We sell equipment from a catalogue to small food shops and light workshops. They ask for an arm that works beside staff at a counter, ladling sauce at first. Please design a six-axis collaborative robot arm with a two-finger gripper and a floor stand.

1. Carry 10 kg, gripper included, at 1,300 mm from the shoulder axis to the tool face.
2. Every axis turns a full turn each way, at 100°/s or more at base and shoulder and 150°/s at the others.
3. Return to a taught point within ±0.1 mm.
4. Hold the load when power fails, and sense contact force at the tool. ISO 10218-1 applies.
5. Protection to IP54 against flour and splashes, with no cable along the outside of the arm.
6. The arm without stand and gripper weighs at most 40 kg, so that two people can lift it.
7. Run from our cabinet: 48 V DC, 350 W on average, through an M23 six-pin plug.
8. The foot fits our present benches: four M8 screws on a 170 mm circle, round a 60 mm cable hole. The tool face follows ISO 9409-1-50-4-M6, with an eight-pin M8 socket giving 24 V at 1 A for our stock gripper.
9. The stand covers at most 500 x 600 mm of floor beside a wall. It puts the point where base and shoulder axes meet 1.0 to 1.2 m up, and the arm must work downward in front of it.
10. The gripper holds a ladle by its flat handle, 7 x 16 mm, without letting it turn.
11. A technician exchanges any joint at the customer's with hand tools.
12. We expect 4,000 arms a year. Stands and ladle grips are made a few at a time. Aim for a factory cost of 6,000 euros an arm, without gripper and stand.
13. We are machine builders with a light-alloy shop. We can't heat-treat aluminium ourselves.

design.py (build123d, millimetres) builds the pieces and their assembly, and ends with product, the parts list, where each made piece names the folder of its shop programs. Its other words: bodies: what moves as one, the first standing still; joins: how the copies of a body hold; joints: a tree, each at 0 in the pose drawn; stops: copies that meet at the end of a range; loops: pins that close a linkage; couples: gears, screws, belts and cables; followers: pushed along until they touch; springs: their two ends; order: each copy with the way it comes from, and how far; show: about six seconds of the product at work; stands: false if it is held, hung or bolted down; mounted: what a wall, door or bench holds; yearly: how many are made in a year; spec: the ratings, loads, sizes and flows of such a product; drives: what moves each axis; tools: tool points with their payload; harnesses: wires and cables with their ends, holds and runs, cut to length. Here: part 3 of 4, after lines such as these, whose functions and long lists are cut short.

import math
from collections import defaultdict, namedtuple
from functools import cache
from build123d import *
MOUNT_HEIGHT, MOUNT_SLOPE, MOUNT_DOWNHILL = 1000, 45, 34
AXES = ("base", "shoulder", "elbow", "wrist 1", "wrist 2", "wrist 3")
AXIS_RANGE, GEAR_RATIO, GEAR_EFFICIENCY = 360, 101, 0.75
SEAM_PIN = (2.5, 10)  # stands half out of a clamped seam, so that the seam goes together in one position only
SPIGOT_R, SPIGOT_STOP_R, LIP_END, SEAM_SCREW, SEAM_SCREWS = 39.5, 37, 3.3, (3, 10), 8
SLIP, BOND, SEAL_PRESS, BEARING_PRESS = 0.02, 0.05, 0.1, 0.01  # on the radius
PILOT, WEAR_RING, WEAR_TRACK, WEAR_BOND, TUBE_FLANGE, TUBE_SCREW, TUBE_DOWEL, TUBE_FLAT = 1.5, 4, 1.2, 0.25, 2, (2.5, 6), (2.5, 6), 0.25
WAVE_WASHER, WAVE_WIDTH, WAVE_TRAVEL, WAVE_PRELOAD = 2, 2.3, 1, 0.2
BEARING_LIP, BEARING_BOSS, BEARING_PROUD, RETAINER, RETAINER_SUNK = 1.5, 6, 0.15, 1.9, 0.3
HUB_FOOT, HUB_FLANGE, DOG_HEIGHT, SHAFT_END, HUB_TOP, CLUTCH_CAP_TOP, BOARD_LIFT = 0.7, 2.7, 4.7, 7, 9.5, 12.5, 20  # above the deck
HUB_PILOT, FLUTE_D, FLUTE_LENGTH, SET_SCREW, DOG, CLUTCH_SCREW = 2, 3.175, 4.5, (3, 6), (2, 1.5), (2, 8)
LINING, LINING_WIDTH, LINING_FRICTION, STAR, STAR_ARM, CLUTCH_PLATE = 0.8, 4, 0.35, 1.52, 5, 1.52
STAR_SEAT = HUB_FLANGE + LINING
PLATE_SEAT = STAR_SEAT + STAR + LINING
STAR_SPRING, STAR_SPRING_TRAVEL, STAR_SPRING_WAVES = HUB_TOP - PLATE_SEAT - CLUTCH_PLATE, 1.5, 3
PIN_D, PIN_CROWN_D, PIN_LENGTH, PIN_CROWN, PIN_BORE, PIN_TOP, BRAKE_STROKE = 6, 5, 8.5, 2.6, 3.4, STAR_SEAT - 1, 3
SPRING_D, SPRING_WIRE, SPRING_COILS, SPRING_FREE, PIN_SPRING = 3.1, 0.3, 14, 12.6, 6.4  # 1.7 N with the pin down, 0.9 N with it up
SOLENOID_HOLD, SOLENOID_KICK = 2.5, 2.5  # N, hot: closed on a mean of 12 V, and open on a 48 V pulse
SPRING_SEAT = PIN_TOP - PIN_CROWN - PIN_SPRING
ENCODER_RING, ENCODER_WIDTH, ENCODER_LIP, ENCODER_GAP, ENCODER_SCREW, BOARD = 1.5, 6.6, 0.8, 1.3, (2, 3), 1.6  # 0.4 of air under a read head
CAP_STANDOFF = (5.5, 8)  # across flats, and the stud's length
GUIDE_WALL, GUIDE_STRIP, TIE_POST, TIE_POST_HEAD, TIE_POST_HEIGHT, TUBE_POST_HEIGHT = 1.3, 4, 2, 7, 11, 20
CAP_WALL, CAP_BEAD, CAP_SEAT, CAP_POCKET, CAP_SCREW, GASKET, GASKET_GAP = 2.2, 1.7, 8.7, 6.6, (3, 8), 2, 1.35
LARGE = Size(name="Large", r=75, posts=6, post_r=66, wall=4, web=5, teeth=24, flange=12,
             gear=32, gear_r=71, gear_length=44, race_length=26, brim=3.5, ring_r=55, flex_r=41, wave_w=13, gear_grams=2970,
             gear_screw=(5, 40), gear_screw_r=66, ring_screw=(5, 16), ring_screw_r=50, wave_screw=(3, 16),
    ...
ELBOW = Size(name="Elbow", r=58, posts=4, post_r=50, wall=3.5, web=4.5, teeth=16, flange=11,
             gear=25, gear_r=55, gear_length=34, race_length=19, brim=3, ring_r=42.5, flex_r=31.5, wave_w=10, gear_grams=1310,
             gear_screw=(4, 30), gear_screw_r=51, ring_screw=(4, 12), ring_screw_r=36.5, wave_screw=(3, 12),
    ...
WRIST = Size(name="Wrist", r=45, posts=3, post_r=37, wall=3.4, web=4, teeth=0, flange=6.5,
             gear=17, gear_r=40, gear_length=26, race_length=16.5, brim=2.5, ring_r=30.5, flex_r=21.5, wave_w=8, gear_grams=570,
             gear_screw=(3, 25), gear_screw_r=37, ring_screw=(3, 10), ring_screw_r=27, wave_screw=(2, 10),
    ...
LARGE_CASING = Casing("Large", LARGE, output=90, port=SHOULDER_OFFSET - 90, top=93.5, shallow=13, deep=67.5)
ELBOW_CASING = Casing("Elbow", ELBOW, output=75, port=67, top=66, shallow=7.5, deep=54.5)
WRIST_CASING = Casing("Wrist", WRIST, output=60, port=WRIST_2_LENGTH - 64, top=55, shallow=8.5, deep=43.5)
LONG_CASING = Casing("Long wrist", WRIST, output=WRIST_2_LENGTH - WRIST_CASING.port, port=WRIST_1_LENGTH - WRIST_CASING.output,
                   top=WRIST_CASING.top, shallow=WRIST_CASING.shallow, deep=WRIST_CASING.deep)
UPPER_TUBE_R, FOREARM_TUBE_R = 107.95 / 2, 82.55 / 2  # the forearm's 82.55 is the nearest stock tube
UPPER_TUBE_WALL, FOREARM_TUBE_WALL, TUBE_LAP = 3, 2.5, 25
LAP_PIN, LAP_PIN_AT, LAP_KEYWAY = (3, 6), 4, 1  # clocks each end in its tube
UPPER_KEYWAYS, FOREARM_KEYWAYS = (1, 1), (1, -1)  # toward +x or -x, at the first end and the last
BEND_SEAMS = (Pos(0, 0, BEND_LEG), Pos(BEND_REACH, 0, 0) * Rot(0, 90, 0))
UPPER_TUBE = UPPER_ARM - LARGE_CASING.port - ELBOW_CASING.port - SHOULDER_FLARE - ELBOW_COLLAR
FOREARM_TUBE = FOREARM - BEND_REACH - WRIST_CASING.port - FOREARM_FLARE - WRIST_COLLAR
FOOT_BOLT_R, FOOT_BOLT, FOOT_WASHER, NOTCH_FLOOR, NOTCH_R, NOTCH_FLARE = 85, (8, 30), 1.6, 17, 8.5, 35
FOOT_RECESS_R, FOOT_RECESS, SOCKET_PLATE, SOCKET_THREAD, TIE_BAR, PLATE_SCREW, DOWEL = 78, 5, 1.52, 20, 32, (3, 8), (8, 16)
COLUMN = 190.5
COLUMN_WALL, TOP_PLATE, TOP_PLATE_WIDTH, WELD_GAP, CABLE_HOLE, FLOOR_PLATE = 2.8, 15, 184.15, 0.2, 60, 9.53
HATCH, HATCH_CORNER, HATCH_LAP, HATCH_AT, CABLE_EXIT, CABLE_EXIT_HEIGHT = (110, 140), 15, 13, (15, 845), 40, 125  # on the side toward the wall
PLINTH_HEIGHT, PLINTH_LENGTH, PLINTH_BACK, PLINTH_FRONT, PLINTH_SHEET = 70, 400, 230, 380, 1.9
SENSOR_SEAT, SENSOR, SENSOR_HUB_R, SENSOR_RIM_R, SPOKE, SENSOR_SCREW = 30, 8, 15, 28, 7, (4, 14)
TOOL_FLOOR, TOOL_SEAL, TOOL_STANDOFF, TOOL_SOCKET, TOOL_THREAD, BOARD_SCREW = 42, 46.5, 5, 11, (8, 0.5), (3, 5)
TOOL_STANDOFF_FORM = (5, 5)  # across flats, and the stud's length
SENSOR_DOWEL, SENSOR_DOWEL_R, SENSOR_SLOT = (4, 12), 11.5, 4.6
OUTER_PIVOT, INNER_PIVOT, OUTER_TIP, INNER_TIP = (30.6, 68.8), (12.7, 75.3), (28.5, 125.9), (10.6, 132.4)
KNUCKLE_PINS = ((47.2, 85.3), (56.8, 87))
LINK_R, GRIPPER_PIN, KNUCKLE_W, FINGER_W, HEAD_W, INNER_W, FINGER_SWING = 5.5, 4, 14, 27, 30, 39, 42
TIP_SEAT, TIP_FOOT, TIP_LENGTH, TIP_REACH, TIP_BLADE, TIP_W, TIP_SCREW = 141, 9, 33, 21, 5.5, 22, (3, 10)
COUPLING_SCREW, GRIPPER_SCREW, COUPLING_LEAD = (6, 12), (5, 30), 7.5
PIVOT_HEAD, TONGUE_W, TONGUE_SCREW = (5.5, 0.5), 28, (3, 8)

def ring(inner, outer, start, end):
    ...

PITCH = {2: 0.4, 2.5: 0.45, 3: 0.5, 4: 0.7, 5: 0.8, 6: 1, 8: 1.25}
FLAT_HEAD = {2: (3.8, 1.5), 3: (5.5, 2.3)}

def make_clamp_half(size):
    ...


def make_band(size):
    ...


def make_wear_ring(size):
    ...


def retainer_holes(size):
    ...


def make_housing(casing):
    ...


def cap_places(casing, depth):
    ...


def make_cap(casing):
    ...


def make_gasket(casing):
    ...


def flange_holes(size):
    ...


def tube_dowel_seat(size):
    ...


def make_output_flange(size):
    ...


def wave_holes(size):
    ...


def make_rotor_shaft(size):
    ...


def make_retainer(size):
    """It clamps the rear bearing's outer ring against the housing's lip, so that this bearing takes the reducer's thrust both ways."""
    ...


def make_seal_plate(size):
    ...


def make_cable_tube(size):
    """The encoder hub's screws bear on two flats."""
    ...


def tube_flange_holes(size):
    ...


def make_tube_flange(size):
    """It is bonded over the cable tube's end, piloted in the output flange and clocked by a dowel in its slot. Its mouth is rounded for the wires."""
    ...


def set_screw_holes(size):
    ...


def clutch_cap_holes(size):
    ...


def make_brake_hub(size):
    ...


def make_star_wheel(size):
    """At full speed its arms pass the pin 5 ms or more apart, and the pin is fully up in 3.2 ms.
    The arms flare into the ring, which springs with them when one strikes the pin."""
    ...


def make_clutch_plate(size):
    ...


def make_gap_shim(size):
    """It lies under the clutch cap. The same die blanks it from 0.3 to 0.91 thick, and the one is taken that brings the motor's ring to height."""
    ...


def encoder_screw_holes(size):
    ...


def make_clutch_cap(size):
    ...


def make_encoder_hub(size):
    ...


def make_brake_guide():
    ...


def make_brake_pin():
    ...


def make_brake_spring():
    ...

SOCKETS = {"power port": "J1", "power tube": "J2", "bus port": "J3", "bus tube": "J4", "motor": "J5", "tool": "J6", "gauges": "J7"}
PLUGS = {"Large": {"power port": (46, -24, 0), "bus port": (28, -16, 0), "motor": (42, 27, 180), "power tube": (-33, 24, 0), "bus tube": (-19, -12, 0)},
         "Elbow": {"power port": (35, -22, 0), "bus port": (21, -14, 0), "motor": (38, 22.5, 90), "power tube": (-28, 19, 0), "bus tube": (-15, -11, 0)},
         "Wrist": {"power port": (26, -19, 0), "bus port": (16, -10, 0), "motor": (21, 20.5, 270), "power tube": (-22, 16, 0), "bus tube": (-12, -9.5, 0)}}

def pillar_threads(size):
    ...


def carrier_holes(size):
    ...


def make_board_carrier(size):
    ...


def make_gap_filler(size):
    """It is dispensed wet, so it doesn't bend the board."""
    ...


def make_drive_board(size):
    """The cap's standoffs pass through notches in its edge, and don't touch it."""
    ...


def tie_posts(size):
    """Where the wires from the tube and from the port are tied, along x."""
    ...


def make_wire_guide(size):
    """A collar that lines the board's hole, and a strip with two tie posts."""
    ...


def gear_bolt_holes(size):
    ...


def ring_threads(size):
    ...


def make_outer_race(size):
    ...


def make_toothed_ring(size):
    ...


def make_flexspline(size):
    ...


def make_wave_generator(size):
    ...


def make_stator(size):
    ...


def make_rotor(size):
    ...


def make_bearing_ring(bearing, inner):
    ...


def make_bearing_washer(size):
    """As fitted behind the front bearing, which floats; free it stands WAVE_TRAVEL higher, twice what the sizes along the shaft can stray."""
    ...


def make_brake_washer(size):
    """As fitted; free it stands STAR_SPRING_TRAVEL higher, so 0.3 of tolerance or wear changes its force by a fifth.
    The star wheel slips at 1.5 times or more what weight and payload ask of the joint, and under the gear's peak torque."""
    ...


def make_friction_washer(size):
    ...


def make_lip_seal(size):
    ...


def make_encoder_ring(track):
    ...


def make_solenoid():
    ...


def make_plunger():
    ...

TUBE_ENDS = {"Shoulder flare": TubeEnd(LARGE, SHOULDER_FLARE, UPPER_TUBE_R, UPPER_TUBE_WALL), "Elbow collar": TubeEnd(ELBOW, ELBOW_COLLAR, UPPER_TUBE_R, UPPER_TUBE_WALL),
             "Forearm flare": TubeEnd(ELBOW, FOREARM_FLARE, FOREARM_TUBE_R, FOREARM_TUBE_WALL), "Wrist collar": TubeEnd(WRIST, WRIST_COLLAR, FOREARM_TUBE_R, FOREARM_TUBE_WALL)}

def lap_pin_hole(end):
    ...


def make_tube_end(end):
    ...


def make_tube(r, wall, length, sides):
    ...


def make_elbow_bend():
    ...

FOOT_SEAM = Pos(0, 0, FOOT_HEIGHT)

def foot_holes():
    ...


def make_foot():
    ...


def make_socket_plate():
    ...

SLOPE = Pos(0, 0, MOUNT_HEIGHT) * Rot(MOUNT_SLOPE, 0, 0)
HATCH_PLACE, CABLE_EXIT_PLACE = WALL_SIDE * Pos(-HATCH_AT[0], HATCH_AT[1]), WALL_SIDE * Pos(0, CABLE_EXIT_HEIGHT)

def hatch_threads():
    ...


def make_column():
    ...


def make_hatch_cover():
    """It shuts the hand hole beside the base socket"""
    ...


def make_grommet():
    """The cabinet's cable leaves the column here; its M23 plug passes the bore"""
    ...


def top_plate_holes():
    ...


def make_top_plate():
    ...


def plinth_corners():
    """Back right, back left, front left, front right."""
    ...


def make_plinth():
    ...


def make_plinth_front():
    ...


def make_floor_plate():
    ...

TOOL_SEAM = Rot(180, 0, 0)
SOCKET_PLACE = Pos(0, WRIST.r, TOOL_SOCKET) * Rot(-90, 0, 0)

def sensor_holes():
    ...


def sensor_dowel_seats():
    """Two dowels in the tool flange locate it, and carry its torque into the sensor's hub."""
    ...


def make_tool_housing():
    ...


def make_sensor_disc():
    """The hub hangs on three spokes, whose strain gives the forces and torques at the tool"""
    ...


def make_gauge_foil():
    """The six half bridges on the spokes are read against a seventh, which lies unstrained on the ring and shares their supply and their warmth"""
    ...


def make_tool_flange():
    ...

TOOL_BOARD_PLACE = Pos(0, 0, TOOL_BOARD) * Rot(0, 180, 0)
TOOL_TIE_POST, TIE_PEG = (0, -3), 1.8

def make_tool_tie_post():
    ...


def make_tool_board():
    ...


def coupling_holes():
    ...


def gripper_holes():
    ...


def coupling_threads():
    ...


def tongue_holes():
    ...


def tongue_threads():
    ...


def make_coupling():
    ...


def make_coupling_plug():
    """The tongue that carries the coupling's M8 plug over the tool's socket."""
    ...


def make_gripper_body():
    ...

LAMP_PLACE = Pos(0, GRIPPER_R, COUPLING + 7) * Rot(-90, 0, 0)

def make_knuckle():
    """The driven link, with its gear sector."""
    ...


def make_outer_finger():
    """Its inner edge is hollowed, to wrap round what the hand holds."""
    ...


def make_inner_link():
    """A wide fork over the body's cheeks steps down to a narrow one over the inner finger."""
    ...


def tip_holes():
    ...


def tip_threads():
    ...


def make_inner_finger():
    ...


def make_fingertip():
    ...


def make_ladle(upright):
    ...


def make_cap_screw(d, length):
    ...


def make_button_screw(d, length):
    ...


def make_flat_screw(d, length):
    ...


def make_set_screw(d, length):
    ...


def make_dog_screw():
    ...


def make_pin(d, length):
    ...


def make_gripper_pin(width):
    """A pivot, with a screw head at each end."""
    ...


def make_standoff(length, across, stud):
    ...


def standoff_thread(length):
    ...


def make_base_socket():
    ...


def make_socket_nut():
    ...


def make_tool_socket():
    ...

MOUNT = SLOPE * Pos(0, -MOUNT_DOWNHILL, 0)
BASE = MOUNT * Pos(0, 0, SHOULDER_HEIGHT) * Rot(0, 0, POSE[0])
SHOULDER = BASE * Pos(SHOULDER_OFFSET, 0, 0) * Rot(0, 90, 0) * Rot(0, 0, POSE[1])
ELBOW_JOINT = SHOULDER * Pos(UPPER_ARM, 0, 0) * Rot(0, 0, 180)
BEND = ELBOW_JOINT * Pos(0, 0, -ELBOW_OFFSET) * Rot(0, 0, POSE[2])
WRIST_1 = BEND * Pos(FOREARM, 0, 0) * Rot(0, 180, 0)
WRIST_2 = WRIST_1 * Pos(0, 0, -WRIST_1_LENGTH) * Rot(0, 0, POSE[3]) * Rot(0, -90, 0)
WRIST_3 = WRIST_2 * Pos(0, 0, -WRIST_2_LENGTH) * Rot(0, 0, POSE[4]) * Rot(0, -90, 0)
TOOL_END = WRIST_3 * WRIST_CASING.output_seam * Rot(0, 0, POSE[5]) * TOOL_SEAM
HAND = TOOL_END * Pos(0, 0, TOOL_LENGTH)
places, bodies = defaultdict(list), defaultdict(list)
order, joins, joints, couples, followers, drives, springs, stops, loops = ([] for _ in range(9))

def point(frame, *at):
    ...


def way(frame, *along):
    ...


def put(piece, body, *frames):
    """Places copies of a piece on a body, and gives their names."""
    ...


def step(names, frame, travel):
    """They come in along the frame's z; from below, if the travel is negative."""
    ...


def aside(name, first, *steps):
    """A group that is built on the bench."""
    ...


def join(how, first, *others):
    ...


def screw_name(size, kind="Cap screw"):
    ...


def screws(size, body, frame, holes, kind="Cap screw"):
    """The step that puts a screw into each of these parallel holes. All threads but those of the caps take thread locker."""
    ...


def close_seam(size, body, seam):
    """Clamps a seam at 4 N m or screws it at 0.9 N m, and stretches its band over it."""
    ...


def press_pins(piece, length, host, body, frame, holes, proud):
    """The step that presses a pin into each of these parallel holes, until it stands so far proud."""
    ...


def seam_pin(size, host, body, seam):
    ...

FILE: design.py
def build_joint(name, casing, frame, output, inner, outer, carried):
    """A whole joint between two links. Its housing belongs to the outer link if it is carried, else to the inner one."""
    size, at, kind = casing.size, frame * casing.output_seam, casing.size.name
    case, flanged = (outer, inner) if carried else (inner, outer)
    rotor, brake, release, clutch = (f"{name} {body}" for body in ("rotor", "brake", "brake release", "slip clutch"))
    deck, board_top, deep = at * Pos(0, 0, size.deck), at * Pos(0, 0, size.board + BOARD), size.board + 10
    pin_foot = deck * Pos(-size.star_r, 0, 0)

    def bearing(z, holder):
        return put(f"{kind} bearing inner ring", rotor, at * Pos(0, 0, z)), put(f"{kind} bearing outer ring", holder, at * Pos(0, 0, z))

    def set_screws(piece, body, holes, sunk, out):
        seats = [deck * place * Pos(0, 0, -sunk) for place in holes.places]
        return [{"put": put(piece, body, seat), "path": [way(seat, 0, 0, out), way(deck, 0, 0, 60)]} for seat in seats]

    housing, stator = put(f"{casing.name} housing", case, frame), put(f"{kind} stator", case, at)
    shaft, magnets = put(f"{kind} rotor shaft", rotor, at), put(f"{kind} rotor", rotor, at)
    rear, front = bearing(size.rear_bearing, case), bearing(size.front_bearing, flanged)
    plate, seal = put(f"{kind} seal plate", case, at), put(f"{kind} lip seal", case, at * Pos(0, 0, size.seal_face))
    flexspline, wave = put(f"{kind} flexspline", case, at), put(f"{kind} wave generator", rotor, at)
    toothed_ring, flange = put(f"{kind} toothed ring", flanged, output), put(f"{kind} output flange", flanged, output)
    gear = put(f"{kind} outer race", case, at) + toothed_ring + flexspline + wave
    wear_ring, tube, tube_flange = put(f"{kind} wear ring", case, at), put(f"{kind} cable tube", flanged, at), put(f"{kind} tube flange", flanged, output)
    guide, spring, pin = put("Brake guide", case, pin_foot), put("Brake spring", case, pin_foot * Pos(0, 0, SPRING_SEAT)), put("Brake pin", brake, pin_foot)
    hub, clutch_cap, motor_ring = (put(f"{kind} {piece}", rotor, deck) for piece in ("brake hub", "clutch cap", "motor encoder ring"))
    star = put(f"{kind} star wheel", clutch, deck * Pos(0, 0, STAR_SEAT))
    under, over, clutch_plate, star_spring = (put(f"{kind} {piece}", rotor, deck * Pos(0, 0, z)) for piece, z in (
        ("friction washer", HUB_FLANGE), ("friction washer", STAR_SEAT + STAR), ("clutch plate", PLATE_SEAT), ("brake wave washer", PLATE_SEAT + CLUTCH_PLATE)))
    tube_inner, tube_outer = (put(f"{kind} tube bearing {part} ring", body, deck * Pos(0, 0, CLUTCH_CAP_TOP - size.tube_bearing[2])) for part, body in (("inner", flanged), ("outer", rotor)))
    encoder_hub, output_ring = (put(f"{kind} {piece}", flanged, deck) for piece in ("encoder hub", "output encoder ring"))
    board, wire_guide = put(f"{kind} drive board", case, at * Pos(0, 0, size.board)), put(f"{kind} wire guide", case, board_top)
    solenoid, plunger = (put(piece, body, board_top * Pos(-size.solenoid_r, 0, 0)) for piece, body in (("Brake solenoid", case), ("Solenoid plunger", release)))
    carrier, filler = put(f"{kind} board carrier", case, deck), put(f"{kind} gap filler", case, deck)
    retainer_screws = put(screw_name(size.retainer_screw, "Retainer screw"), case, *[at * place * Pos(0, 0, -RETAINER_SUNK) for place in retainer_holes(size).places])

    # The shaft is pressed into the rear bearing against a sleeve on its inner ring.
    # A gauge bridge on the carrier's pillars stands in for the board: by it the shim is chosen and the encoder hub is set, each ring within 0.08.
    joint = aside(
        name, housing, step(guide, at, 60), step(rear[0] + rear[1], at, -deep),
        step(put(f"{kind} bearing retainer", case, at * Pos(0, 0, size.rear_bearing - RETAINER)), at, -deep), step(retainer_screws, at, 60),
        step(stator, at, -deep), step(aside(rotor, shaft, step(magnets, at, deep)), at, -deep),
        step(aside(f"{name} seal", plate, step(seal, at, -10)), at, -deep),
        step(gear, at, -deep), screws(size.gear_screw, case, at, gear_bolt_holes(size)), screws(size.wave_screw, rotor, at, wave_holes(size)),
        step(front[0] + front[1], at, -20), step(wear_ring, at, -20),
        step(aside(f"{name} flange", flange, press_pins("Tube dowel", TUBE_DOWEL[1], flange, flanged, output, tube_dowel_seat(size), TUBE_FLANGE),
                   step(put(f"{kind} bearing wave washer", flanged, at * Pos(0, 0, size.front_bearing - WAVE_WASHER)), at, 15)), at, -20),
        screws(size.ring_screw, flanged, output, flange_holes(size)[0]), *seam_pin(size, flange, flanged, output),
        step(aside(f"{name} cable tube", tube, step(tube_flange, at, -10)), at, -deep), screws(TUBE_SCREW, flanged, output, tube_flange_holes(size), "Button screw"),
        step(hub, at, 60), *set_screws("Set screw", rotor, set_screw_holes(size), size.sleeve_r - size.journal_r - SET_SCREW[1] + DOG[1], 8),
        *(step(piece, at, 60) for piece in (spring, pin, under, star, over, clutch_plate, star_spring, carrier, put(f"{kind} gap shim", rotor, deck * Pos(0, 0, HUB_TOP)))),
        step(aside(f"{name} clutch cap", clutch_cap, step(tube_inner + tube_outer, at, 15), step(motor_ring, at, 10)), at, 60), screws(CLUTCH_SCREW, rotor, deck, clutch_cap_holes(size)),
        step(aside(f"{name} encoder", encoder_hub, step(output_ring, at, 10)), at, 60),
        *set_screws("Encoder screw", flanged, encoder_screw_holes(size), 0.5 + TUBE_FLAT, size.motor_track.outer - size.tube_journal_r + 1.5),
        step(put(f"{casing.name} cap standoff", case, *[deck * place for place in carrier_holes(size).places]), at, 60), step(filler, at, 60),
        step(aside(f"{name} board", board, step(solenoid + plunger, at, 25), step(wire_guide, at, 20)), at, 60),
        screws(BOARD_SCREW, case, deck * Pos(0, 0, BOARD), pillar_threads(size), "Button screw"))

    join("glue", housing, stator, plate, wear_ring)
    join("glue", carrier, filler)
    join("glue", shaft, magnets)
    join("glue", tube, tube_flange)
    join("glue", clutch_cap, motor_ring)
    join("glue", encoder_hub, output_ring)
    join("glue", board, wire_guide)
    join("press", shaft, rear[0], front[0])  # the journals are ground to k5 and drawn at their nominal size
    join("press", clutch_cap, tube_outer)
    join("press", housing, guide)
    join("press", plate, seal)
    join("solder", board, solenoid)
    axis, lift = ({"at": centre, "axis": way(at)} for centre in (point(at, 0, 0, size.race + size.race_length / 2), point(pin_foot, 0, 0, 0)))
    joints.extend([{"name": name, "type": "hinge", "on": inner, "moves": outer, **axis, "range": [-AXIS_RANGE, AXIS_RANGE]},
                   {"name": rotor, "type": "hinge", "on": case, "moves": rotor, **axis},
                   {"name": clutch, "type": "hinge", "on": rotor, "moves": clutch, **axis, "holds_by": over + star},
                   *({"name": body, "type": "slide", "on": case, "moves": body, **lift, "range": [0, BRAKE_STROKE]} for body in (release, brake))])
    followers.append({"joint": brake, "between": pin + plunger, "toward": 1})
    couples.append({"follows": rotor, "drive": name, "ratio": -GEAR_RATIO if carried else GEAR_RATIO, "between": wave + (flexspline if carried else toothed_ring), "unit": True})
    drives.extend([{"joint": name, "by": stator + magnets, "rated": size.rated, "peak": size.peak, "speed": size.speed, "brake": True},
                   {"joint": release, "by": solenoid + plunger, "rated": SOLENOID_HOLD, "peak": SOLENOID_KICK, "speed": 200}])
    springs.append({"copy": spring[0], "from": [case, point(pin_foot, 0, 0, SPRING_SEAT)], "to": [brake, point(pin_foot, 0, 0, SPRING_SEAT + PIN_SPRING)]})
    stops.extend({"joint": release, "at": end, "between": plunger + solenoid} for end in (0, BRAKE_STROKE))
    return joint


def build_tube(name, body, first, first_seam, last, last_seam):
    tube, steps = put(name, body, first_seam * Pos(0, 0, TUBE_ENDS[first].length)), []
    for piece, seam in ((first, first_seam), (last, last_seam)):
        end, copy = TUBE_ENDS[piece], put(piece, body, seam)
        key = press_pins("Lap pin", LAP_PIN[1], copy, body, seam, lap_pin_hole(end), LAP_KEYWAY - 0.1)
        steps.append(step(aside(piece.lower(), copy, key, *seam_pin(end.size, copy, body, seam)), seam, -30))
        join("glue", tube, copy)
    return aside(name.lower(), tube, *steps)


def build_stand():
    floor, column, top = put("Floor plate", "stand", Pos()), put("Column", "stand", Pos()), put("Top plate", "stand", SLOPE)
    plinth = put("Plinth", "stand", Pos(0, 0, FLOOR_PLATE + PLINTH_HEIGHT - PLINTH_SHEET))
    front = put("Plinth front", "stand", Pos(0, plinth_corners()[-1][1], FLOOR_PLATE) * Rot(90, 0, 0))
    bolts, _, plate_screws = foot_holes()
    plate = MOUNT * Pos(0, 0, FOOT_RECESS - SOCKET_PLATE)
    seats = [MOUNT * Pos(place.position) * Pos(0, 0, NOTCH_FLOOR) for place in bolts.places]
    join("weld", column, floor, top)
    join("weld", plinth, floor, front)
    order.extend([{"put": floor}, step(column, Pos(), 30), step(top, Pos(), 40), step(plinth, Pos(), MOUNT_HEIGHT + COLUMN),
                  step(front, Rot(90, 0, 0), 20), press_pins("Dowel", DOWEL[1], top, "stand", SLOPE, top_plate_holes()[1], DOWEL[1] / 2),
                  step(put("Cable grommet", "stand", CABLE_EXIT_PLACE), CABLE_EXIT_PLACE, 10)])
    socket = aside("socket", put("Socket plate", "stand", plate), step(put("Base socket", "stand", plate), plate, -20),
                   step(put("Socket nut", "stand", plate * Pos(0, 0, SOCKET_PLATE)), plate, 12))
    foot = aside("foot", put("Foot", "stand", MOUNT), step(socket, MOUNT, -20), screws(PLATE_SCREW, "stand", MOUNT * Pos(0, 0, -SOCKET_PLATE), plate_screws, "Button screw"))
    order.extend([step(foot, MOUNT, 30), step(put("Foot washer", "stand", *seats), MOUNT, 80),
                  step(put(screw_name(FOOT_BOLT), "stand", *[seat * Pos(0, 0, FOOT_WASHER) for seat in seats]), MOUNT, 110),
                  step(put("Hatch cover", "stand", HATCH_PLACE), HATCH_PLACE, 10), screws(PLATE_SCREW, "stand", Pos(-PLINTH_SHEET, 0, 0), hatch_threads(), "Button screw")])


def build_tool_end():
    rim, hub, posts = sensor_holes()
    housing, disc = put("Tool housing", "tool", TOOL_END), put("Sensor disc", "tool", TOOL_END)
    gauges, socket = put("Strain gauge foil", "tool", TOOL_END), put("Tool socket", "tool", TOOL_END * SOCKET_PLACE)
    join("glue", disc, gauges)
    face, board = put("Tool flange", "tool", TOOL_END), put("Tool board", "tool", TOOL_END * TOOL_BOARD_PLACE)
    post = put("Tool tie post", "tool", TOOL_END * TOOL_BOARD_PLACE * Pos(*TOOL_TIE_POST, BOARD))
    join("glue", board, post)
    # The O-ring is stretched over the flange into its groove
    flange = aside("tool flange", face, press_pins("Sensor dowel", SENSOR_DOWEL[1], face, "tool", TOOL_END, sensor_dowel_seats(), SENSOR_DOWEL[1] / 2),
                   {"put": put("Tool O-ring", "tool", TOOL_END * Pos(0, 0, TOOL_SEAL)), "in_place": "opened"})
    return aside("tool end", housing, step(aside("sensor", disc, step(gauges, TOOL_END, -5)), TOOL_END, -40), screws(SENSOR_SCREW, "tool", TOOL_END, rim),
                 step(flange, TOOL_END, 30), screws(SENSOR_SCREW, "tool", TOOL_END, hub),
                 step(put("Tool standoff", "tool", *[TOOL_END * place for place in posts.places]), TOOL_END, -35),
                 step(board, TOOL_END, -30), step(post, TOOL_END, -30),
                 screws(BOARD_SCREW, "tool", TOOL_END * Pos(0, 0, -TOOL_STANDOFF - BOARD), posts, "Button screw"), step(socket, TOOL_END * SOCKET_PLACE, 15))


def build_gripper():
    coupling, plug, body = (put(piece, "tool", HAND) for piece in ("Coupling", "Coupling plug", "Gripper body"))
    unit, knuckles, tips = body + put("Gripper lamp", "tool", HAND * LAMP_PLACE), [], []
    for side, frame in (("right", HAND), ("left", HAND * Rot(0, 0, 180))):
        finger, guide, tip = f"{side} finger", f"{side} inner link", f"{side} tip"

        def pins(piece, owner, *centres):
            return put(piece, owner, *[frame * Pos(x, 0, z) * Rot(90, 0, 0) for x, z in centres])

        def pivot(centre):
            return {"at": point(frame, centre[0], 0, centre[1]), "axis": way(frame, 0, 1, 0)}

        knuckles += put("Gripper knuckle", finger, frame)
        unit += knuckles[-1:] + put("Gripper outer finger", finger, frame) + put("Gripper inner link", guide, frame) + put("Gripper inner finger", tip, frame)
        unit += pins("Gripper drive pin", finger, OUTER_PIVOT) + pins("Gripper short pin", finger, *KNUCKLE_PINS, OUTER_TIP)
        unit += pins("Gripper long pin", guide, INNER_PIVOT) + pins("Gripper short pin", guide, INNER_TIP)
        tips += [step(put("Fingertip", tip, frame), frame, 20), screws(TIP_SCREW, tip, frame, tip_holes())]
        joints.extend([{"name": finger, "type": "hinge", "on": "tool", "moves": finger, **pivot(OUTER_PIVOT), "range": [0, FINGER_SWING]},
                       {"name": guide, "type": "hinge", "on": "tool", "moves": guide, **pivot(INNER_PIVOT)},
                       {"name": tip, "type": "hinge", "on": finger, "moves": tip, **pivot(OUTER_TIP)}])
        loops.append({"between": [guide, tip], **pivot(INNER_TIP)})
    couples.append({"follows": "left finger", "drive": "right finger", "ratio": 1, "between": knuckles[::-1], "unit": True})
    drives.append({"joint": "right finger", "by": body + knuckles[:1], "rated": 20, "peak": 27, "speed": 75})
    join("press", ["Tool socket-1"], plug)
    order.extend([step(coupling, HAND, 20), screws(COUPLING_SCREW, "tool", HAND, coupling_holes()), step(plug, HAND * Rot(-90, 0, 0), 20),
                  screws(TONGUE_SCREW, "tool", HAND, tongue_holes(), "Button screw"),
                  step(unit, HAND, 20), screws(GRIPPER_SCREW, "tool", HAND, gripper_holes()), *tips, step(put("Ladle", "tool", HAND), HAND, 90)])


def build_arm():
    build_stand()
    foot, base_port, shoulder_port = MOUNT * FOOT_SEAM, BASE * LARGE_CASING.port_seam, SHOULDER * LARGE_CASING.port_seam
    elbow_port, (bend_in, bend_out) = ELBOW_JOINT * ELBOW_CASING.port_seam, (BEND * seam for seam in BEND_SEAMS)
    wrist_ports = [frame * casing.port_seam for casing, frame in JOINTS[3:]]
    chain = [(build_joint("base", *JOINTS[0], foot, "stand", "shoulder link", True), LARGE, "stand", foot, 1),
             (build_joint("shoulder", *JOINTS[1], base_port, "shoulder link", "upper arm", True), LARGE, "shoulder link", base_port, 1),
             (build_tube("Upper tube", "upper arm", "Shoulder flare", shoulder_port, "Elbow collar", elbow_port), LARGE, "upper arm", shoulder_port, 1),
             (build_joint("elbow", *JOINTS[2], bend_in, "upper arm", "forearm", False), ELBOW, "upper arm", elbow_port, -1),
             (put("Elbow bend", "forearm", BEND), ELBOW, "forearm", bend_in, -1),
             (build_tube("Forearm tube", "forearm", "Forearm flare", bend_out, "Wrist collar", wrist_ports[0]), ELBOW, "forearm", bend_out, 1),
             (build_joint("wrist 1", *JOINTS[3], wrist_ports[1], "forearm", "wrist 1 link", False), WRIST, "forearm", wrist_ports[0], -1),
             (build_joint("wrist 2", *JOINTS[4], wrist_ports[2], "wrist 1 link", "wrist 2 link", False), WRIST, "wrist 1 link", wrist_ports[1], -1),
             (build_joint("wrist 3", *JOINTS[5], TOOL_END * TOOL_SEAM, "wrist 2 link", "tool", False), WRIST, "wrist 2 link", wrist_ports[2], -1),
             (build_tool_end(), WRIST, "tool", TOOL_END * TOOL_SEAM, -1)]
    for group, size, body, seam, side in chain:
        order.append(step(group, seam, 30 * side))
        close_seam(size, body, seam)
    for name, (casing, frame), body in zip(AXES, JOINTS, ("shoulder link", "upper arm", "upper arm", "forearm", "wrist 1 link", "wrist 2 link")):
        rim = casing.rim.offset(GASKET_GAP / 2)
        seat = Plane((0, 0, rim.origin.dot(rim.z_dir) / rim.z_dir.Z), rim.x_dir, rim.z_dir).offset(GASKET_GAP / 2 - GASKET)
        cap, gasket = put(f"{casing.size.name} cap", body, frame), put(f"{casing.size.name} cap gasket", body, frame * seat.location)
        join("glue", cap, gasket)
        order.extend([step(aside(f"{name} cap", cap, step(gasket, frame, -80)), frame, 80),
                      step(put("Sealing screw", body, *[frame * place for place in cap_places(casing, CAP_SEAT)]), frame, 20)])
    build_gripper()


JOINTS = [(LARGE_CASING, BASE), (LARGE_CASING, SHOULDER), (ELBOW_CASING, ELBOW_JOINT), (WRIST_CASING, WRIST_1), (LONG_CASING, WRIST_2), (WRIST_CASING, WRIST_3)]
build_arm()


def copies(piece, shape):
    return [shape.moved(place) for place in places[piece]]


if __name__ == "__main__":
    assembly = Compound(children=[
        *copies("Floor plate", make_floor_plate()),  # Floor plate
        *copies("Plinth", make_plinth()),  # Plinth
        *copies("Plinth front", make_plinth_front()),  # Plinth front
        *copies("Column", make_column()),  # Column
        *copies("Top plate", make_top_plate()),  # Top plate
        *copies("Hatch cover", make_hatch_cover()),  # Hatch cover
        *copies("Cable grommet", make_grommet()),  # Cable grommet
        *copies("Foot", make_foot()),  # Foot
        *copies("Socket plate", make_socket_plate()),  # Socket plate
        *copies("Base socket", make_base_socket()),  # Base socket
        *copies("Socket nut", make_socket_nut()),  # Socket nut
        *copies("Dowel", make_pin(*DOWEL)),  # Dowel
        *copies("Foot washer", ring(4.2, 8, 0, FOOT_WASHER)),  # Foot washer
        *copies("Large housing", make_housing(LARGE_CASING)),  # Large housing
        *copies("Large cap", make_cap(LARGE_CASING)),  # Large cap
        *copies("Large cap gasket", make_gasket(LARGE_CASING)),  # Large cap gasket
        *copies("Large cap standoff", make_standoff(LARGE_CASING.standoff, *CAP_STANDOFF)),  # Large cap standoff
        *copies("Large band", make_band(LARGE)),  # Large band
        *copies("Large wear ring", make_wear_ring(LARGE)),  # Large wear ring
        *copies("Large clamp half", make_clamp_half(LARGE)),  # Large clamp half
        *copies("Large output flange", make_output_flange(LARGE)),  # Large output flange
        *copies("Large outer race", make_outer_race(LARGE)),  # Large outer race
        *copies("Large toothed ring", make_toothed_ring(LARGE)),  # Large toothed ring
        *copies("Large flexspline", make_flexspline(LARGE)),  # Large flexspline
        *copies("Large wave generator", make_wave_generator(LARGE)),  # Large wave generator
        *copies("Large seal plate", make_seal_plate(LARGE)),  # Large seal plate
        *copies("Large lip seal", make_lip_seal(LARGE)),  # Large lip seal
        *copies("Large stator", make_stator(LARGE)),  # Large stator
        *copies("Large rotor", make_rotor(LARGE)),  # Large rotor
        *copies("Large rotor shaft", make_rotor_shaft(LARGE)),  # Large rotor shaft
        *copies("Large bearing inner ring", make_bearing_ring(LARGE.bearing, True)),  # Large bearing inner ring
        *copies("Large bearing outer ring", make_bearing_ring(LARGE.bearing, False)),  # Large bearing outer ring
        *copies("Large bearing wave washer", make_bearing_washer(LARGE)),  # Large bearing wave washer
        *copies("Large cable tube", make_cable_tube(LARGE)),  # Large cable tube
        *copies("Large tube flange", make_tube_flange(LARGE)),  # Large tube flange
        *copies("Large tube bearing inner ring", make_bearing_ring(LARGE.tube_bearing, True)),  # Large tube bearing inner ring
        *copies("Large tube bearing outer ring", make_bearing_ring(LARGE.tube_bearing, False)),  # Large tube bearing outer ring
        *copies("Large brake hub", make_brake_hub(LARGE)),  # Large brake hub
        *copies("Large star wheel", make_star_wheel(LARGE)),  # Large star wheel
        *copies("Large brake wave washer", make_brake_washer(LARGE)),  # Large brake wave washer
        *copies("Large friction washer", make_friction_washer(LARGE)),  # Large friction washer
        *copies("Large clutch plate", make_clutch_plate(LARGE)),  # Large clutch plate
        *copies("Large clutch cap", make_clutch_cap(LARGE)),  # Large clutch cap
        *copies("Large encoder hub", make_encoder_hub(LARGE)),  # Large encoder hub
        *copies("Large motor encoder ring", make_encoder_ring(LARGE.motor_track)),  # Large motor encoder ring
        *copies("Large output encoder ring", make_encoder_ring(LARGE.output_track)),  # Large output encoder ring
        *copies("Large drive board", make_drive_board(LARGE)),  # Large drive board
        *copies("Large wire guide", make_wire_guide(LARGE)),  # Large wire guide
        *copies("Large bearing retainer", make_retainer(LARGE)),  # Large bearing retainer
        *copies("Large gap shim", make_gap_shim(LARGE)),  # Large gap shim
        *copies("Large board carrier", make_board_carrier(LARGE)),  # Large board carrier
        *copies("Large gap filler", make_gap_filler(LARGE)),  # Large gap filler
        *copies("Elbow housing", make_housing(ELBOW_CASING)),  # Elbow housing
        *copies("Elbow cap", make_cap(ELBOW_CASING)),  # Elbow cap
        *copies("Elbow cap gasket", make_gasket(ELBOW_CASING)),  # Elbow cap gasket
        *copies("Elbow cap standoff", make_standoff(ELBOW_CASING.standoff, *CAP_STANDOFF)),  # Elbow cap standoff
        *copies("Elbow band", make_band(ELBOW)),  # Elbow band
        *copies("Elbow wear ring", make_wear_ring(ELBOW)),  # Elbow wear ring
        *copies("Elbow clamp half", make_clamp_half(ELBOW)),  # Elbow clamp half
        *copies("Elbow output flange", make_output_flange(ELBOW)),  # Elbow output flange
        *copies("Elbow outer race", make_outer_race(ELBOW)),  # Elbow outer race
        *copies("Elbow toothed ring", make_toothed_ring(ELBOW)),  # Elbow toothed ring
        *copies("Elbow flexspline", make_flexspline(ELBOW)),  # Elbow flexspline
        *copies("Elbow wave generator", make_wave_generator(ELBOW)),  # Elbow wave generator
        *copies("Elbow seal plate", make_seal_plate(ELBOW)),  # Elbow seal plate
        *copies("Elbow lip seal", make_lip_seal(ELBOW)),  # Elbow lip seal
        *copies("Elbow stator", make_stator(ELBOW)),  # Elbow stator
        *copies("Elbow rotor", make_rotor(ELBOW)),  # Elbow rotor
        *copies("Elbow rotor shaft", make_rotor_shaft(ELBOW)),  # Elbow rotor shaft
        *copies("Elbow bearing inner ring", make_bearing_ring(ELBOW.bearing, True)),  # Elbow bearing inner ring
        *copies("Elbow bearing outer ring", make_bearing_ring(ELBOW.bearing, False)),  # Elbow bearing outer ring
        *copies("Elbow bearing wave washer", make_bearing_washer(ELBOW)),  # Elbow bearing wave washer
        *copies("Elbow cable tube", make_cable_tube(ELBOW)),  # Elbow cable tube
        *copies("Elbow tube flange", make_tube_flange(ELBOW)),  # Elbow tube flange
        *copies("Elbow tube bearing inner ring", make_bearing_ring(ELBOW.tube_bearing, True)),  # Elbow tube bearing inner ring
        *copies("Elbow tube bearing outer ring", make_bearing_ring(ELBOW.tube_bearing, False)),  # Elbow tube bearing outer ring
        *copies("Elbow brake hub", make_brake_hub(ELBOW)),  # Elbow brake hub
        *copies("Elbow star wheel", make_star_wheel(ELBOW)),  # Elbow star wheel
        *copies("Elbow brake wave washer", make_brake_washer(ELBOW)),  # Elbow brake wave washer
        *copies("Elbow friction washer", make_friction_washer(ELBOW)),  # Elbow friction washer
        *copies("Elbow clutch plate", make_clutch_plate(ELBOW)),  # Elbow clutch plate
        *copies("Elbow clutch cap", make_clutch_cap(ELBOW)),  # Elbow clutch cap
        *copies("Elbow encoder hub", make_encoder_hub(ELBOW)),  # Elbow encoder hub
        *copies("Elbow motor encoder ring", make_encoder_ring(ELBOW.motor_track)),  # Elbow motor encoder ring
        *copies("Elbow output encoder ring", make_encoder_ring(ELBOW.output_track)),  # Elbow output encoder ring
        *copies("Elbow drive board", make_drive_board(ELBOW)),  # Elbow drive board
        *copies("Elbow wire guide", make_wire_guide(ELBOW)),  # Elbow wire guide
        *copies("Elbow bearing retainer", make_retainer(ELBOW)),  # Elbow bearing retainer
        *copies("Elbow gap shim", make_gap_shim(ELBOW)),  # Elbow gap shim
        *copies("Elbow board carrier", make_board_carrier(ELBOW)),  # Elbow board carrier
        *copies("Elbow gap filler", make_gap_filler(ELBOW)),  # Elbow gap filler
        *copies("Wrist housing", make_housing(WRIST_CASING)),  # Wrist housing
        *copies("Wrist cap", make_cap(WRIST_CASING)),  # Wrist cap
        *copies("Wrist cap gasket", make_gasket(WRIST_CASING)),  # Wrist cap gasket
        *copies("Wrist cap standoff", make_standoff(WRIST_CASING.standoff, *CAP_STANDOFF)),  # Wrist cap standoff
        *copies("Wrist band", make_band(WRIST)),  # Wrist band
        *copies("Wrist wear ring", make_wear_ring(WRIST)),  # Wrist wear ring
        *copies("Wrist output flange", make_output_flange(WRIST)),  # Wrist output flange
        *copies("Wrist outer race", make_outer_race(WRIST)),  # Wrist outer race
        *copies("Wrist toothed ring", make_toothed_ring(WRIST)),  # Wrist toothed ring
        *copies("Wrist flexspline", make_flexspline(WRIST)),  # Wrist flexspline
        *copies("Wrist wave generator", make_wave_generator(WRIST)),  # Wrist wave generator
        *copies("Wrist seal plate", make_seal_plate(WRIST)),  # Wrist seal plate
        *copies("Wrist lip seal", make_lip_seal(WRIST)),  # Wrist lip seal
        *copies("Wrist stator", make_stator(WRIST)),  # Wrist stator
        *copies("Wrist rotor", make_rotor(WRIST)),  # Wrist rotor
        *copies("Wrist rotor shaft", make_rotor_shaft(WRIST)),  # Wrist rotor shaft
        *copies("Wrist bearing inner ring", make_bearing_ring(WRIST.bearing, True)),  # Wrist bearing inner ring
        *copies("Wrist bearing outer ring", make_bearing_ring(WRIST.bearing, False)),  # Wrist bearing outer ring
        *copies("Wrist bearing wave washer", make_bearing_washer(WRIST)),  # Wrist bearing wave washer
        *copies("Wrist cable tube", make_cable_tube(WRIST)),  # Wrist cable tube
        *copies("Wrist tube flange", make_tube_flange(WRIST)),  # Wrist tube flange
        *copies("Wrist tube bearing inner ring", make_bearing_ring(WRIST.tube_bearing, True)),  # Wrist tube bearing inner ring
        *copies("Wrist tube bearing outer ring", make_bearing_ring(WRIST.tube_bearing, False)),  # Wrist tube bearing outer ring
        *copies("Wrist brake hub", make_brake_hub(WRIST)),  # Wrist brake hub
        *copies("Wrist star wheel", make_star_wheel(WRIST)),  # Wrist star wheel
        *copies("Wrist brake wave washer", make_brake_washer(WRIST)),  # Wrist brake wave washer
        *copies("Wrist friction washer", make_friction_washer(WRIST)),  # Wrist friction washer
        *copies("Wrist clutch plate", make_clutch_plate(WRIST)),  # Wrist clutch plate
        *copies("Wrist clutch cap", make_clutch_cap(WRIST)),  # Wrist clutch cap
        *copies("Wrist encoder hub", make_encoder_hub(WRIST)),  # Wrist encoder hub
        *copies("Wrist motor encoder ring", make_encoder_ring(WRIST.motor_track)),  # Wrist motor encoder ring
        *copies("Wrist output encoder ring", make_encoder_ring(WRIST.output_track)),  # Wrist output encoder ring
        *copies("Wrist drive board", make_drive_board(WRIST)),  # Wrist drive board
        *copies("Wrist wire guide", make_wire_guide(WRIST)),  # Wrist wire guide
        *copies("Wrist bearing retainer", make_retainer(WRIST)),  # Wrist bearing retainer
        *copies("Wrist gap shim", make_gap_shim(WRIST)),  # Wrist gap shim
        *copies("Wrist board carrier", make_board_carrier(WRIST)),  # Wrist board carrier
        *copies("Wrist gap filler", make_gap_filler(WRIST)),  # Wrist gap filler
        *copies("Long wrist housing", make_housing(LONG_CASING)),  # Long wrist housing
        *copies("Long wrist cap standoff", make_standoff(LONG_CASING.standoff, *CAP_STANDOFF)),  # Long wrist cap standoff
        *copies("Brake pin", make_brake_pin()),  # Brake pin
        *copies("Brake guide", make_brake_guide()),  # Brake guide
        *copies("Brake spring", make_brake_spring()),  # Brake spring
        *copies("Brake solenoid", make_solenoid()),  # Brake solenoid
        *copies("Solenoid plunger", make_plunger()),  # Solenoid plunger
        *copies("Upper tube", make_tube(UPPER_TUBE_R, UPPER_TUBE_WALL, UPPER_TUBE, UPPER_KEYWAYS)),  # Upper tube
        *copies("Forearm tube", make_tube(FOREARM_TUBE_R, FOREARM_TUBE_WALL, FOREARM_TUBE, FOREARM_KEYWAYS)),  # Forearm tube
        *copies("Shoulder flare", make_tube_end(TUBE_ENDS["Shoulder flare"])),  # Shoulder flare
        *copies("Elbow collar", make_tube_end(TUBE_ENDS["Elbow collar"])),  # Elbow collar
        *copies("Forearm flare", make_tube_end(TUBE_ENDS["Forearm flare"])),  # Forearm flare
        *copies("Wrist collar", make_tube_end(TUBE_ENDS["Wrist collar"])),  # Wrist collar
        *copies("Elbow bend", make_elbow_bend()),  # Elbow bend
        *copies("Tool housing", make_tool_housing()),  # Tool housing
        *copies("Sensor disc", make_sensor_disc()),  # Sensor disc
        *copies("Strain gauge foil", make_gauge_foil()),  # Strain gauge foil
        *copies("Tool flange", make_tool_flange()),  # Tool flange
        *copies("Tool O-ring", Torus(31, 1)),  # Tool O-ring

        *copies("Tool standoff", make_standoff(TOOL_STANDOFF, *TOOL_STANDOFF_FORM)),  # Tool standoff
        *copies("Tool board", make_tool_board()),  # Tool board
        *copies("Tool tie post", make_tool_tie_post()),  # Tool tie post
        *copies("Tool socket", make_tool_socket()),  # Tool socket
        *copies("Coupling", make_coupling()),  # Coupling
        *copies("Coupling plug", make_coupling_plug()),  # Coupling plug
        *copies("Gripper body", make_gripper_body()),  # Gripper body
        *copies("Gripper lamp", ring(0, 2.5, -3, 0.2)),  # Gripper lamp
        *copies("Gripper knuckle", make_knuckle()),  # Gripper knuckle
        *copies("Gripper outer finger", make_outer_finger()),  # Gripper outer finger
        *copies("Gripper inner link", make_inner_link()),  # Gripper inner link
        *copies("Gripper inner finger", make_inner_finger()),  # Gripper inner finger
        *copies("Gripper short pin", make_gripper_pin(FINGER_W)),  # Gripper short pin
        *copies("Gripper long pin", make_gripper_pin(INNER_W)),  # Gripper long pin
        *copies("Gripper drive pin", ring(0, GRIPPER_PIN / 2 - SLIP, 0.1 - FINGER_W / 2, FINGER_W / 2 - 0.1)),  # Gripper drive pin
        *copies("Fingertip", make_fingertip()),  # Fingertip
        *copies("Ladle", make_ladle(Plane(HAND.inverse()).z_dir)),  # Ladle
        *copies("Seam screw", make_flat_screw(*SEAM_SCREW)),  # Seam screw
        *copies("Retainer screw M2x8", make_flat_screw(2, 8)),  # Retainer screw M2x8
        *copies("Retainer screw M2x10", make_flat_screw(2, 10)),  # Retainer screw M2x10
        *copies("Sealing screw", make_button_screw(*CAP_SCREW)),  # Sealing screw
        *copies("Tube dowel", make_pin(*TUBE_DOWEL)),  # Tube dowel
        *copies("Set screw", make_dog_screw()),  # Set screw
        *copies("Encoder screw", make_set_screw(*ENCODER_SCREW)),  # Encoder screw
        *copies("Seam pin", make_pin(*SEAM_PIN)),  # Seam pin
        *copies("Lap pin", make_pin(*LAP_PIN)),  # Lap pin
        *copies("Sensor dowel", make_pin(*SENSOR_DOWEL)),  # Sensor dowel
        *copies("Cap screw M2x8", make_cap_screw(2, 8)),  # Cap screw M2x8
        *copies("Cap screw M2x10", make_cap_screw(2, 10)),  # Cap screw M2x10
        *copies("Cap screw M3x10", make_cap_screw(3, 10)),  # Cap screw M3x10
        *copies("Cap screw M3x12", make_cap_screw(3, 12)),  # Cap screw M3x12
        *copies("Cap screw M3x16", make_cap_screw(3, 16)),  # Cap screw M3x16
        *copies("Cap screw M3x25", make_cap_screw(3, 25)),  # Cap screw M3x25
        *copies("Cap screw M4x12", make_cap_screw(4, 12)),  # Cap screw M4x12
        *copies("Cap screw M4x14", make_cap_screw(4, 14)),  # Cap screw M4x14
        *copies("Cap screw M4x30", make_cap_screw(4, 30)),  # Cap screw M4x30
        *copies("Cap screw M5x16", make_cap_screw(5, 16)),  # Cap screw M5x16
        *copies("Cap screw M5x25", make_cap_screw(5, 25)),  # Cap screw M5x25
        *copies("Cap screw M5x30", make_cap_screw(5, 30)),  # Cap screw M5x30
        *copies("Cap screw M5x40", make_cap_screw(5, 40)),  # Cap screw M5x40
        *copies("Cap screw M6x12", make_cap_screw(6, 12)),  # Cap screw M6x12
        *copies("Cap screw M8x30", make_cap_screw(8, 30)),  # Cap screw M8x30
        *copies("Button screw M2.5x6", make_button_screw(2.5, 6)),  # Button screw M2.5x6
        *copies("Button screw M3x5", make_button_screw(3, 5)),  # Button screw M3x5
        *copies("Button screw M3x8", make_button_screw(3, 8)),  # Button screw M3x8
    ])


# ================================================================ pieces
ORANGE, GREY = "#f0641e", "#85878a"
WROUGHT, CAST, STEEL = "aluminium 6061-T6", "aluminium A356", "mild steel S235"  # castings are solution treated and aged to T6 before machining
pieces = {}


def made(material, finish, *names):
    pieces.update({name: {"folder": name.lower().replace(" ", "_"), "material": material, "finish": finish} for name in names})


def bought(name, sold_as, material, finish, grams, **more):
    pieces[name] = {"bought": sold_as, "material": material, "finish": finish, "grams": round(grams, 1), **more}


def male(d, start, end, pitch=None):
    return {"male": True, "d": d, "pitch": pitch or PITCH[d], "from": [0, 0, start], "to": [0, 0, end]}


def female(holes):
    return [{"male": False, "d": holes.d, "pitch": PITCH[holes.d], "from": point(place, 0, 0, 0), "to": point(place, 0, 0, -holes.depth)} for place in holes.places]


def bought_standoff(name, material, length, across, stud):
    bought(name, f"hexagon standoff M3 x {length:.0f}, {material}, {across} across flats, male and female", material, "nickel", 0.007 * across ** 2 * length,
           threads=[male(3, 0, -stud), *female(standoff_thread(length))])


def bought_flat_screw(name, d, length):
    bought(name, f"countersunk screw ISO 14581 M{d}x{length}, T{4 * d - 2}", "steel", "zinc steel", d * d * length / 150, threads=[male(d, (d - FLAT_HEAD[d][0]) / 2, -length)])


def joint_pieces(size):
    kind = size.name
    made(WROUGHT, "aluminium", f"{kind} output flange", f"{kind} seal plate", f"{kind} cable tube", f"{kind} tube flange", f"{kind} clutch cap", f"{kind} encoder hub")
    made("aluminium A380", "aluminium", f"{kind} board carrier")
    made("stainless steel 304", "stainless steel", f"{kind} gap shim")
    made("PA6", "white plastic", f"{kind} wire guide")
    made("steel DC01", "zinc steel", f"{kind} clutch plate", f"{kind} bearing retainer")
    made("alloy steel 42CrMo4", "steel", f"{kind} rotor shaft")
    made("free-cutting steel 11SMnPb30", "steel", f"{kind} brake hub")
    made("steel C45", "blackened steel", f"{kind} star wheel")
    made("PC-ABS", f"{ORANGE} plastic", f"{kind} cap")
    made("rubber NBR", "black rubber", f"{kind} band")
    made("foam", "grey rubber", f"{kind} cap gasket")  # closed-cell EPDM, self-adhesive on one side
    made("PBT-GF30", "#a4a6a8 plastic", f"{kind} wear ring")
    made("FR4", "green plastic", f"{kind} drive board")
    gear = f"strain wave reducer, hat type, high torque, size {size.gear}, {GEAR_RATIO}:1, with crossed roller bearing"
    for part, share in (("outer race", 0.4), ("toothed ring", 0.39), ("flexspline", 0.08), ("wave generator", 0.13)):
        bought(f"{kind} {part}", gear, "steel", "steel", share * size.gear_grams)
    pieces[f"{kind} toothed ring"]["threads"] = female(ring_threads(size))
    motor = f"frameless servo motor {2 * size.stator_r} x {size.stator_length}, 48 V {size.motor_amps} A, {size.torque_constant} Nm/A"
    bought(f"{kind} stator", motor, "steel", "copper", 0.78 * size.motor_grams)
    bought(f"{kind} rotor", motor, "steel", "nickel", 0.22 * size.motor_grams)
    bearing = "ball bearing {}-2RS, {} x {} x {}".format(size.bearing_type, *size.bearing)  # the front one shuts the gear's grease in, the rear one keeps its own off the brake
    for part, share in (("inner", 0.35), ("outer", 0.65)):
        bought(f"{kind} bearing {part} ring", bearing, "steel", "steel", share * size.bearing_grams)
    bought(f"{kind} lip seal", "radial shaft seal {} x {} x {}".format(*size.seal), "rubber NBR", "black rubber", size.seal_r * size.seal_w / 18)
    bought(f"{kind} gap filler", "thermal gap filler, 3.5 W/mK, insulating, dispensed", "silicone", "#7fa8d0 plastic", size.post_r ** 2 / 2400)
    washer = f"wave washer for a {size.bearing[1]} mm bearing, free height {WAVE_WASHER + WAVE_TRAVEL}, {size.preload} N at {WAVE_WASHER}"
    bought(f"{kind} bearing wave washer", washer, "spring steel", "blackened steel", size.bearing_r * size.wave_strip / 9, flexible=True)
    spring = f"wave spring for a {2 * size.sleeve_r:g} mm shaft, free height {STAR_SPRING + STAR_SPRING_TRAVEL:.1f}, {size.clutch_newtons:.0f} N at {STAR_SPRING:.1f}"
    bought(f"{kind} brake wave washer", spring, "spring steel", "blackened steel", size.hub_r * size.star_strip / 5.5, flexible=True)
    lining = f"friction washer {2 * size.hub_r:g} x {LINING}, resin-bonded lining, dry, friction {LINING_FRICTION}"
    bought(f"{kind} friction washer", lining, "phenolic laminate", "#5a4632 plastic", size.hub_r / 30)
    for part, share in (("inner", 0.1), ("outer", 0.17)):
        bought(f"{kind} tube bearing {part} ring", "thin ball bearing, 67 series, shielded, C3, {} x {} x {}".format(*size.tube_bearing), "steel", "steel", share * size.tube_bearing[0])
    for name, track in (("motor", size.motor_track), ("output", size.output_track)):
        sold_as = f"absolute magnetic nonius ring {2 * track.outer:g}, {track.pairs} and {track.pairs - 1} pole pairs, on a steel back"
        bought(f"{kind} {name} encoder ring", sold_as, "steel", "blackened steel", (track.inner + track.outer) / 6)


made(STEEL, f"{ORANGE} paint", "Column", "Plinth", "Plinth front", "Hatch cover")
made(STEEL, "black paint", "Floor plate")
made(STEEL, "#e8e2d8 paint", "Top plate")
made("galvanised steel DX51D", "zinc steel", "Socket plate")
made(CAST, "aluminium", "Foot")
made(CAST, f"{GREY} paint", "Elbow bend")
made(WROUGHT, "aluminium", "Upper tube", "Forearm tube", *TUBE_ENDS, "Tool housing", "Tool flange")
made("aluminium A380", "aluminium", "Large clamp half", "Elbow clamp half")
made("aluminium 7075-T6", "aluminium", "Sensor disc")
made("case-hardening steel 16MnCr5", "steel", "Brake pin")
made("alloy steel 42CrMo4", "steel", "Brake guide")
made("spring steel", "steel", "Brake spring")
made("FR4", "green plastic", "Tool board")
made("stainless steel 304", "stainless steel", "Fingertip")
for each in (LARGE, ELBOW, WRIST):
    joint_pieces(each)
for each in (LARGE_CASING, ELBOW_CASING, WRIST_CASING, LONG_CASING):
    made(CAST, f"{GREY} paint", f"{each.name} housing")
    bought_standoff(f"{each.name} cap standoff", "steel", each.standoff, *CAP_STANDOFF)
bought_standoff("Tool standoff", "brass", TOOL_STANDOFF, *TOOL_STANDOFF_FORM)
for each, weight in (("Brake solenoid", 9), ("Solenoid plunger", 2)):
    bought(each, f"tubular push solenoid 12 V 1.5 W, {BRAKE_STROKE} mm stroke, 60 degree conical pole; holds {SOLENOID_HOLD} N, and starts with {SOLENOID_KICK} N on a fourfold pulse of 0.1 s",
           "steel", "nickel", weight)
for each, look, weight in (("body", "black paint", 560), ("lamp", "#3040ff plastic", 0.2), ("knuckle", "#b0b2b4 paint", 28), ("outer finger", "black paint", 34),
                           ("inner link", "black paint", 24), ("inner finger", "black paint", 13),
                           ("drive pin", "steel", 2.7), ("short pin", "stainless steel", 2.7), ("long pin", "stainless steel", 3.8)):
    bought(f"Gripper {each}", "two-finger gripper 2F-85, 24 V 24 W, with motor and worm gearbox", "steel" if "pin" in each else "aluminium", look, weight)
pieces["Gripper inner finger"]["threads"] = female(tip_threads())
bought("Coupling", "gripper coupling ISO 9409-1-50-4-M6", "aluminium", "black paint", 120, threads=female(coupling_threads()) + female(tongue_threads()))
bought("Coupling plug", "angled M8 plug, 8 pins, of the gripper coupling", "PA6", "black plastic", 18)
bought("Ladle", "sauce ladle with a flat handle", "stainless steel 304", "stainless steel", 240, prop=True)
bought("Strain gauge foil", "foil with six strain gauge half bridges and an unstrained reference half bridge, 350 ohm", "polyimide", "#c8862a plastic", 0.5)
bought("Tool socket", "M8 panel socket, 8 pins, with leads", "brass", "nickel", 5, threads=[male(TOOL_THREAD[0], 0, -9, TOOL_THREAD[1])])
bought("Base socket", "M23 panel socket, 6 pins, 28 A, with leads and tie bar", "brass", "nickel", 50, threads=[male(SOCKET_THREAD, 0, 9, 1.5)])
bought("Socket nut", "lock nut M20x1.5", "brass", "nickel", 5, threads=[{**male(SOCKET_THREAD, 0, 3, 1.5), "male": False}])
bought_flat_screw("Seam screw", *SEAM_SCREW)
for each in (LARGE, WRIST):
    bought_flat_screw(screw_name(each.retainer_screw, "Retainer screw"), *each.retainer_screw)
bought("Sealing screw", "button head sealing screw M{}x{}, 2 mm hexagon socket, with a captive seal under its head".format(*CAP_SCREW), "stainless steel 304", "stainless steel", 0.6,
       threads=[male(CAP_SCREW[0], 0, -CAP_SCREW[1])])
bought("Set screw", "dog-point set screw ISO 4028 M3x6", "steel", "blackened steel", 0.2, threads=[male(SET_SCREW[0], 0, DOG[1] - SET_SCREW[1])])
bought("Cable grommet", f"open grommet for a {CABLE_EXIT} mm hole", "rubber EPDM", "black rubber", 6)
bought("Tool tie post", "cable tie post with a locating peg", "PA6", "white plastic", 0.2)
pieces.update({name: {"bought": "ISO2338 {}x{}".format(*pin)} for name, pin in (
    ("Dowel", DOWEL), ("Seam pin", SEAM_PIN), ("Lap pin", LAP_PIN), ("Sensor dowel", SENSOR_DOWEL), ("Tube dowel", TUBE_DOWEL))})
pieces.update({"Foot washer": {"bought": "ISO7089 M8"}, "Encoder screw": {"bought": "ISO4026 M2x3"}, "Tool O-ring": {"bought": "ORING 60x2"}})
pieces.update({name: {"bought": name.replace("Cap screw", "ISO4762").replace("Button screw", "ISO7380")} for name in places if name.startswith(("Cap screw", "Button screw"))})
for each in (screw_name(FOOT_BOLT), screw_name(GRIPPER_SCREW)):
    pieces[each]["finish"] = "zinc steel"

# ================================================================ wiring
# 48 V, 7.3 A (13 A peak), from the cabinet through the base socket. The cabinet's braking chopper stays on the arm's side of its contactors.
# Its emergency stop slows the arm under power and then cuts the rail. When the bus says so or falls silent, or the rail leaves 42 to 56 V, a joint
# brakes by its motor, whose energy holds the rail up, and then drops the pin. Either processor can drop it at once; under 37 V the 12 V converter does.
# Power and RS-485 pairs run from board to board, through each cable tube and side port, and are tied to a post before their plugs.
# They are torsion-grade PTFE wires, without tape or jacket. Between post and tube mouth alone, a full turn stays within their lasting twist.
# Each drive board makes 12 V, 0.3 A, for the gate drivers, 5 V, 0.3 A, for its three read heads, and 3.3 V, 0.1 A, for its processors.
# The brake solenoid takes 48 V, 0.5 A, for 0.1 s, and then a quarter of that by pulses; it and the read heads are soldered to the board, and the motor plugs into it.
# The tool board makes 24 V, 1 A, for the M8 socket and the gripper, and 2.7 V for the strain gauges.
# The cabinet's 8 A slow fuse guards the AWG18 and AWG20 wires; elbow and wrist boards fuse the thinner ones that leave them.
# Currents are lasting ones. Peak torque takes 19.8, 14.1 and 5.5 A in the motors, whose plugs bear 20, 15 and 7 A; the large joints' supply plugs bear 15 A.
# There is no mains in the arm. The cabinet's cable enters the column by the grommet, and is plugged in through the hatch.
harnesses = []
FUSED = "FUSED>+48V"
BRANCH = {"Large": {"power tube": 70, "bus tube": 45, "power port": 46, "bus port": 38, "stator": 38, "motor": 50},
          "Elbow": {"power tube": 55, "bus tube": 37, "power port": 38, "bus port": 35, "stator": 37, "motor": 55},
          "Wrist": {"power tube": 46, "bus tube": 30, "power port": 34, "bus port": 30, "stator": 37, "motor": 38}}
ARCH = {"Large": {"power": 30, "bus": 22, "motor": 33}, "Elbow": {"power": 24, "bus": 22, "motor": 18}, "Wrist": {"power": 23, "bus": 21, "motor": 23}}
CORES = ("white", "brown", "green", "yellow", "grey", "pink", "blue", "red", "black")


# One end of a wire set: out lists the points of its way out, pins those of plus, minus and the bus
SetEnd = namedtuple("SetEnd", "ends holds runs out pins")


def plug_pins(tag, power=(1, 2)):
    return [*(f"power {tag}.{pin}" for pin in power), f"bus {tag}.1", f"bus {tag}.2"]


def joint_end(k, side, tag):
    """Where a wire set meets the board of joint k, by the tube or the port."""
    casing, frame = JOINTS[k]
    size, at = casing.size, frame * casing.output_seam
    top, plugs = size.board + BOARD, PLUGS[size.name]
    x, y, high = (size.tube_bore / 2 - 1, 0, TUBE_POST_HEIGHT - 2) if side == "tube" else (tie_posts(size)[1] - 1, -TIE_POST_HEAD / 2 - 2, 7)
    ends = {f"{kind} {tag}": {"board": copy_in_joint("drive board", k), "ref": SOCKETS[f"{kind} {side}"], "keyed": "by the length of its branch"} for kind in ("power", "bus")}
    holds = {tag: {"tie": copy_in_joint("wire guide", k), "at": point(at, x, y, top + high), "along": way(at)}}
    runs = [[f"{kind} {tag}", BRANCH[size.name][plug], point(at, (x + plugs[plug][0]) / 2, (y + plugs[plug][1]) / 2, top + ARCH[size.name][kind]), tag]
            for kind, plug in (("power", f"power {side}"), ("bus", f"bus {side}"))]
    out = [point(at, x * z / top, 0, z) for z in (size.deck, size.shoulder, 0)] if side == "tube" else [point(at, x + 7, y, size.deck + 3), point(at, x + 10, y / 2, casing.output + 6)]
    return SetEnd(ends, holds, runs, out, plug_pins(tag, size.power_pins))


def copy_in_joint(piece, k):
    size = JOINTS[k][0].size
    return f"{size.name} {piece}-{sum(casing.size is size for casing, _ in JOINTS[:k + 1])}"


def wire_set(name, after, gauge, amps, length, near, far, between=(), plus="+48V"):
    trunk = {"via": ["near", length, *near.out, *between, *far.out[::-1], "far"], "cover": "twisted"}
    cores = [(plus, f"{gauge} red", amps), ("GND", f"{gauge} black", amps), ("BUS_A", "AWG26 white", 0.05), ("BUS_B", "AWG26 blue", 0.05)]
    harnesses.append({"name": name, "after": after, "ends": near.ends | far.ends, "holds": near.holds | far.holds, "runs": [*near.runs, trunk, *far.runs],
                      "wires": [[net, start, end, f"{wire} flex PTFE", current] for (net, wire, current), start, end in zip(cores, near.pins, far.pins)]})


def motor_leads(k, name):
    """They are tied beside the outer post, clear of the star wheel."""
    casing, frame = JOINTS[k]
    size, at = casing.size, frame * casing.output_seam
    top, x, y, plug, lengths = size.board + BOARD, tie_posts(size)[1] - 1.5, TIE_POST_HEAD / 2 + 2, PLUGS[size.name]["motor"], BRANCH[size.name]
    harnesses.append({"name": f"{name.capitalize()} motor", "after": f"@{name} board",
                      "ends": {"motor": {"on": copy_in_joint("stator", k), "by": "lead", "at": point(at, size.lead_r - 1.5, 0, size.stator_end), "out": way(at), "row": way(at, 0, 1, 0), "pitch": 2.5},
                               "board": {"board": copy_in_joint("drive board", k), "ref": SOCKETS["motor"], "fitted_in_place": True}},
                      "holds": {"post": {"tie": copy_in_joint("wire guide", k), "at": point(at, x, y, top + 4), "along": way(at)}},
                      "runs": [["motor", lengths["stator"], point(at, x, 1, size.deck + STAR_SEAT), "post",
                                lengths["motor"], point(at, (x + plug[0]) / 2, (y + plug[1]) / 2, top + ARCH[size.name]["motor"]), "board"]],
                      "wires": [[net, f"motor.{lead}", f"board.{pin}", f"{size.motor_wire} {colour} PTFE", size.motor_amps]
                                for lead, (net, pin, colour) in enumerate(zip("UVW", size.motor_pins, ("yellow", "green", "blue")), 1)]})
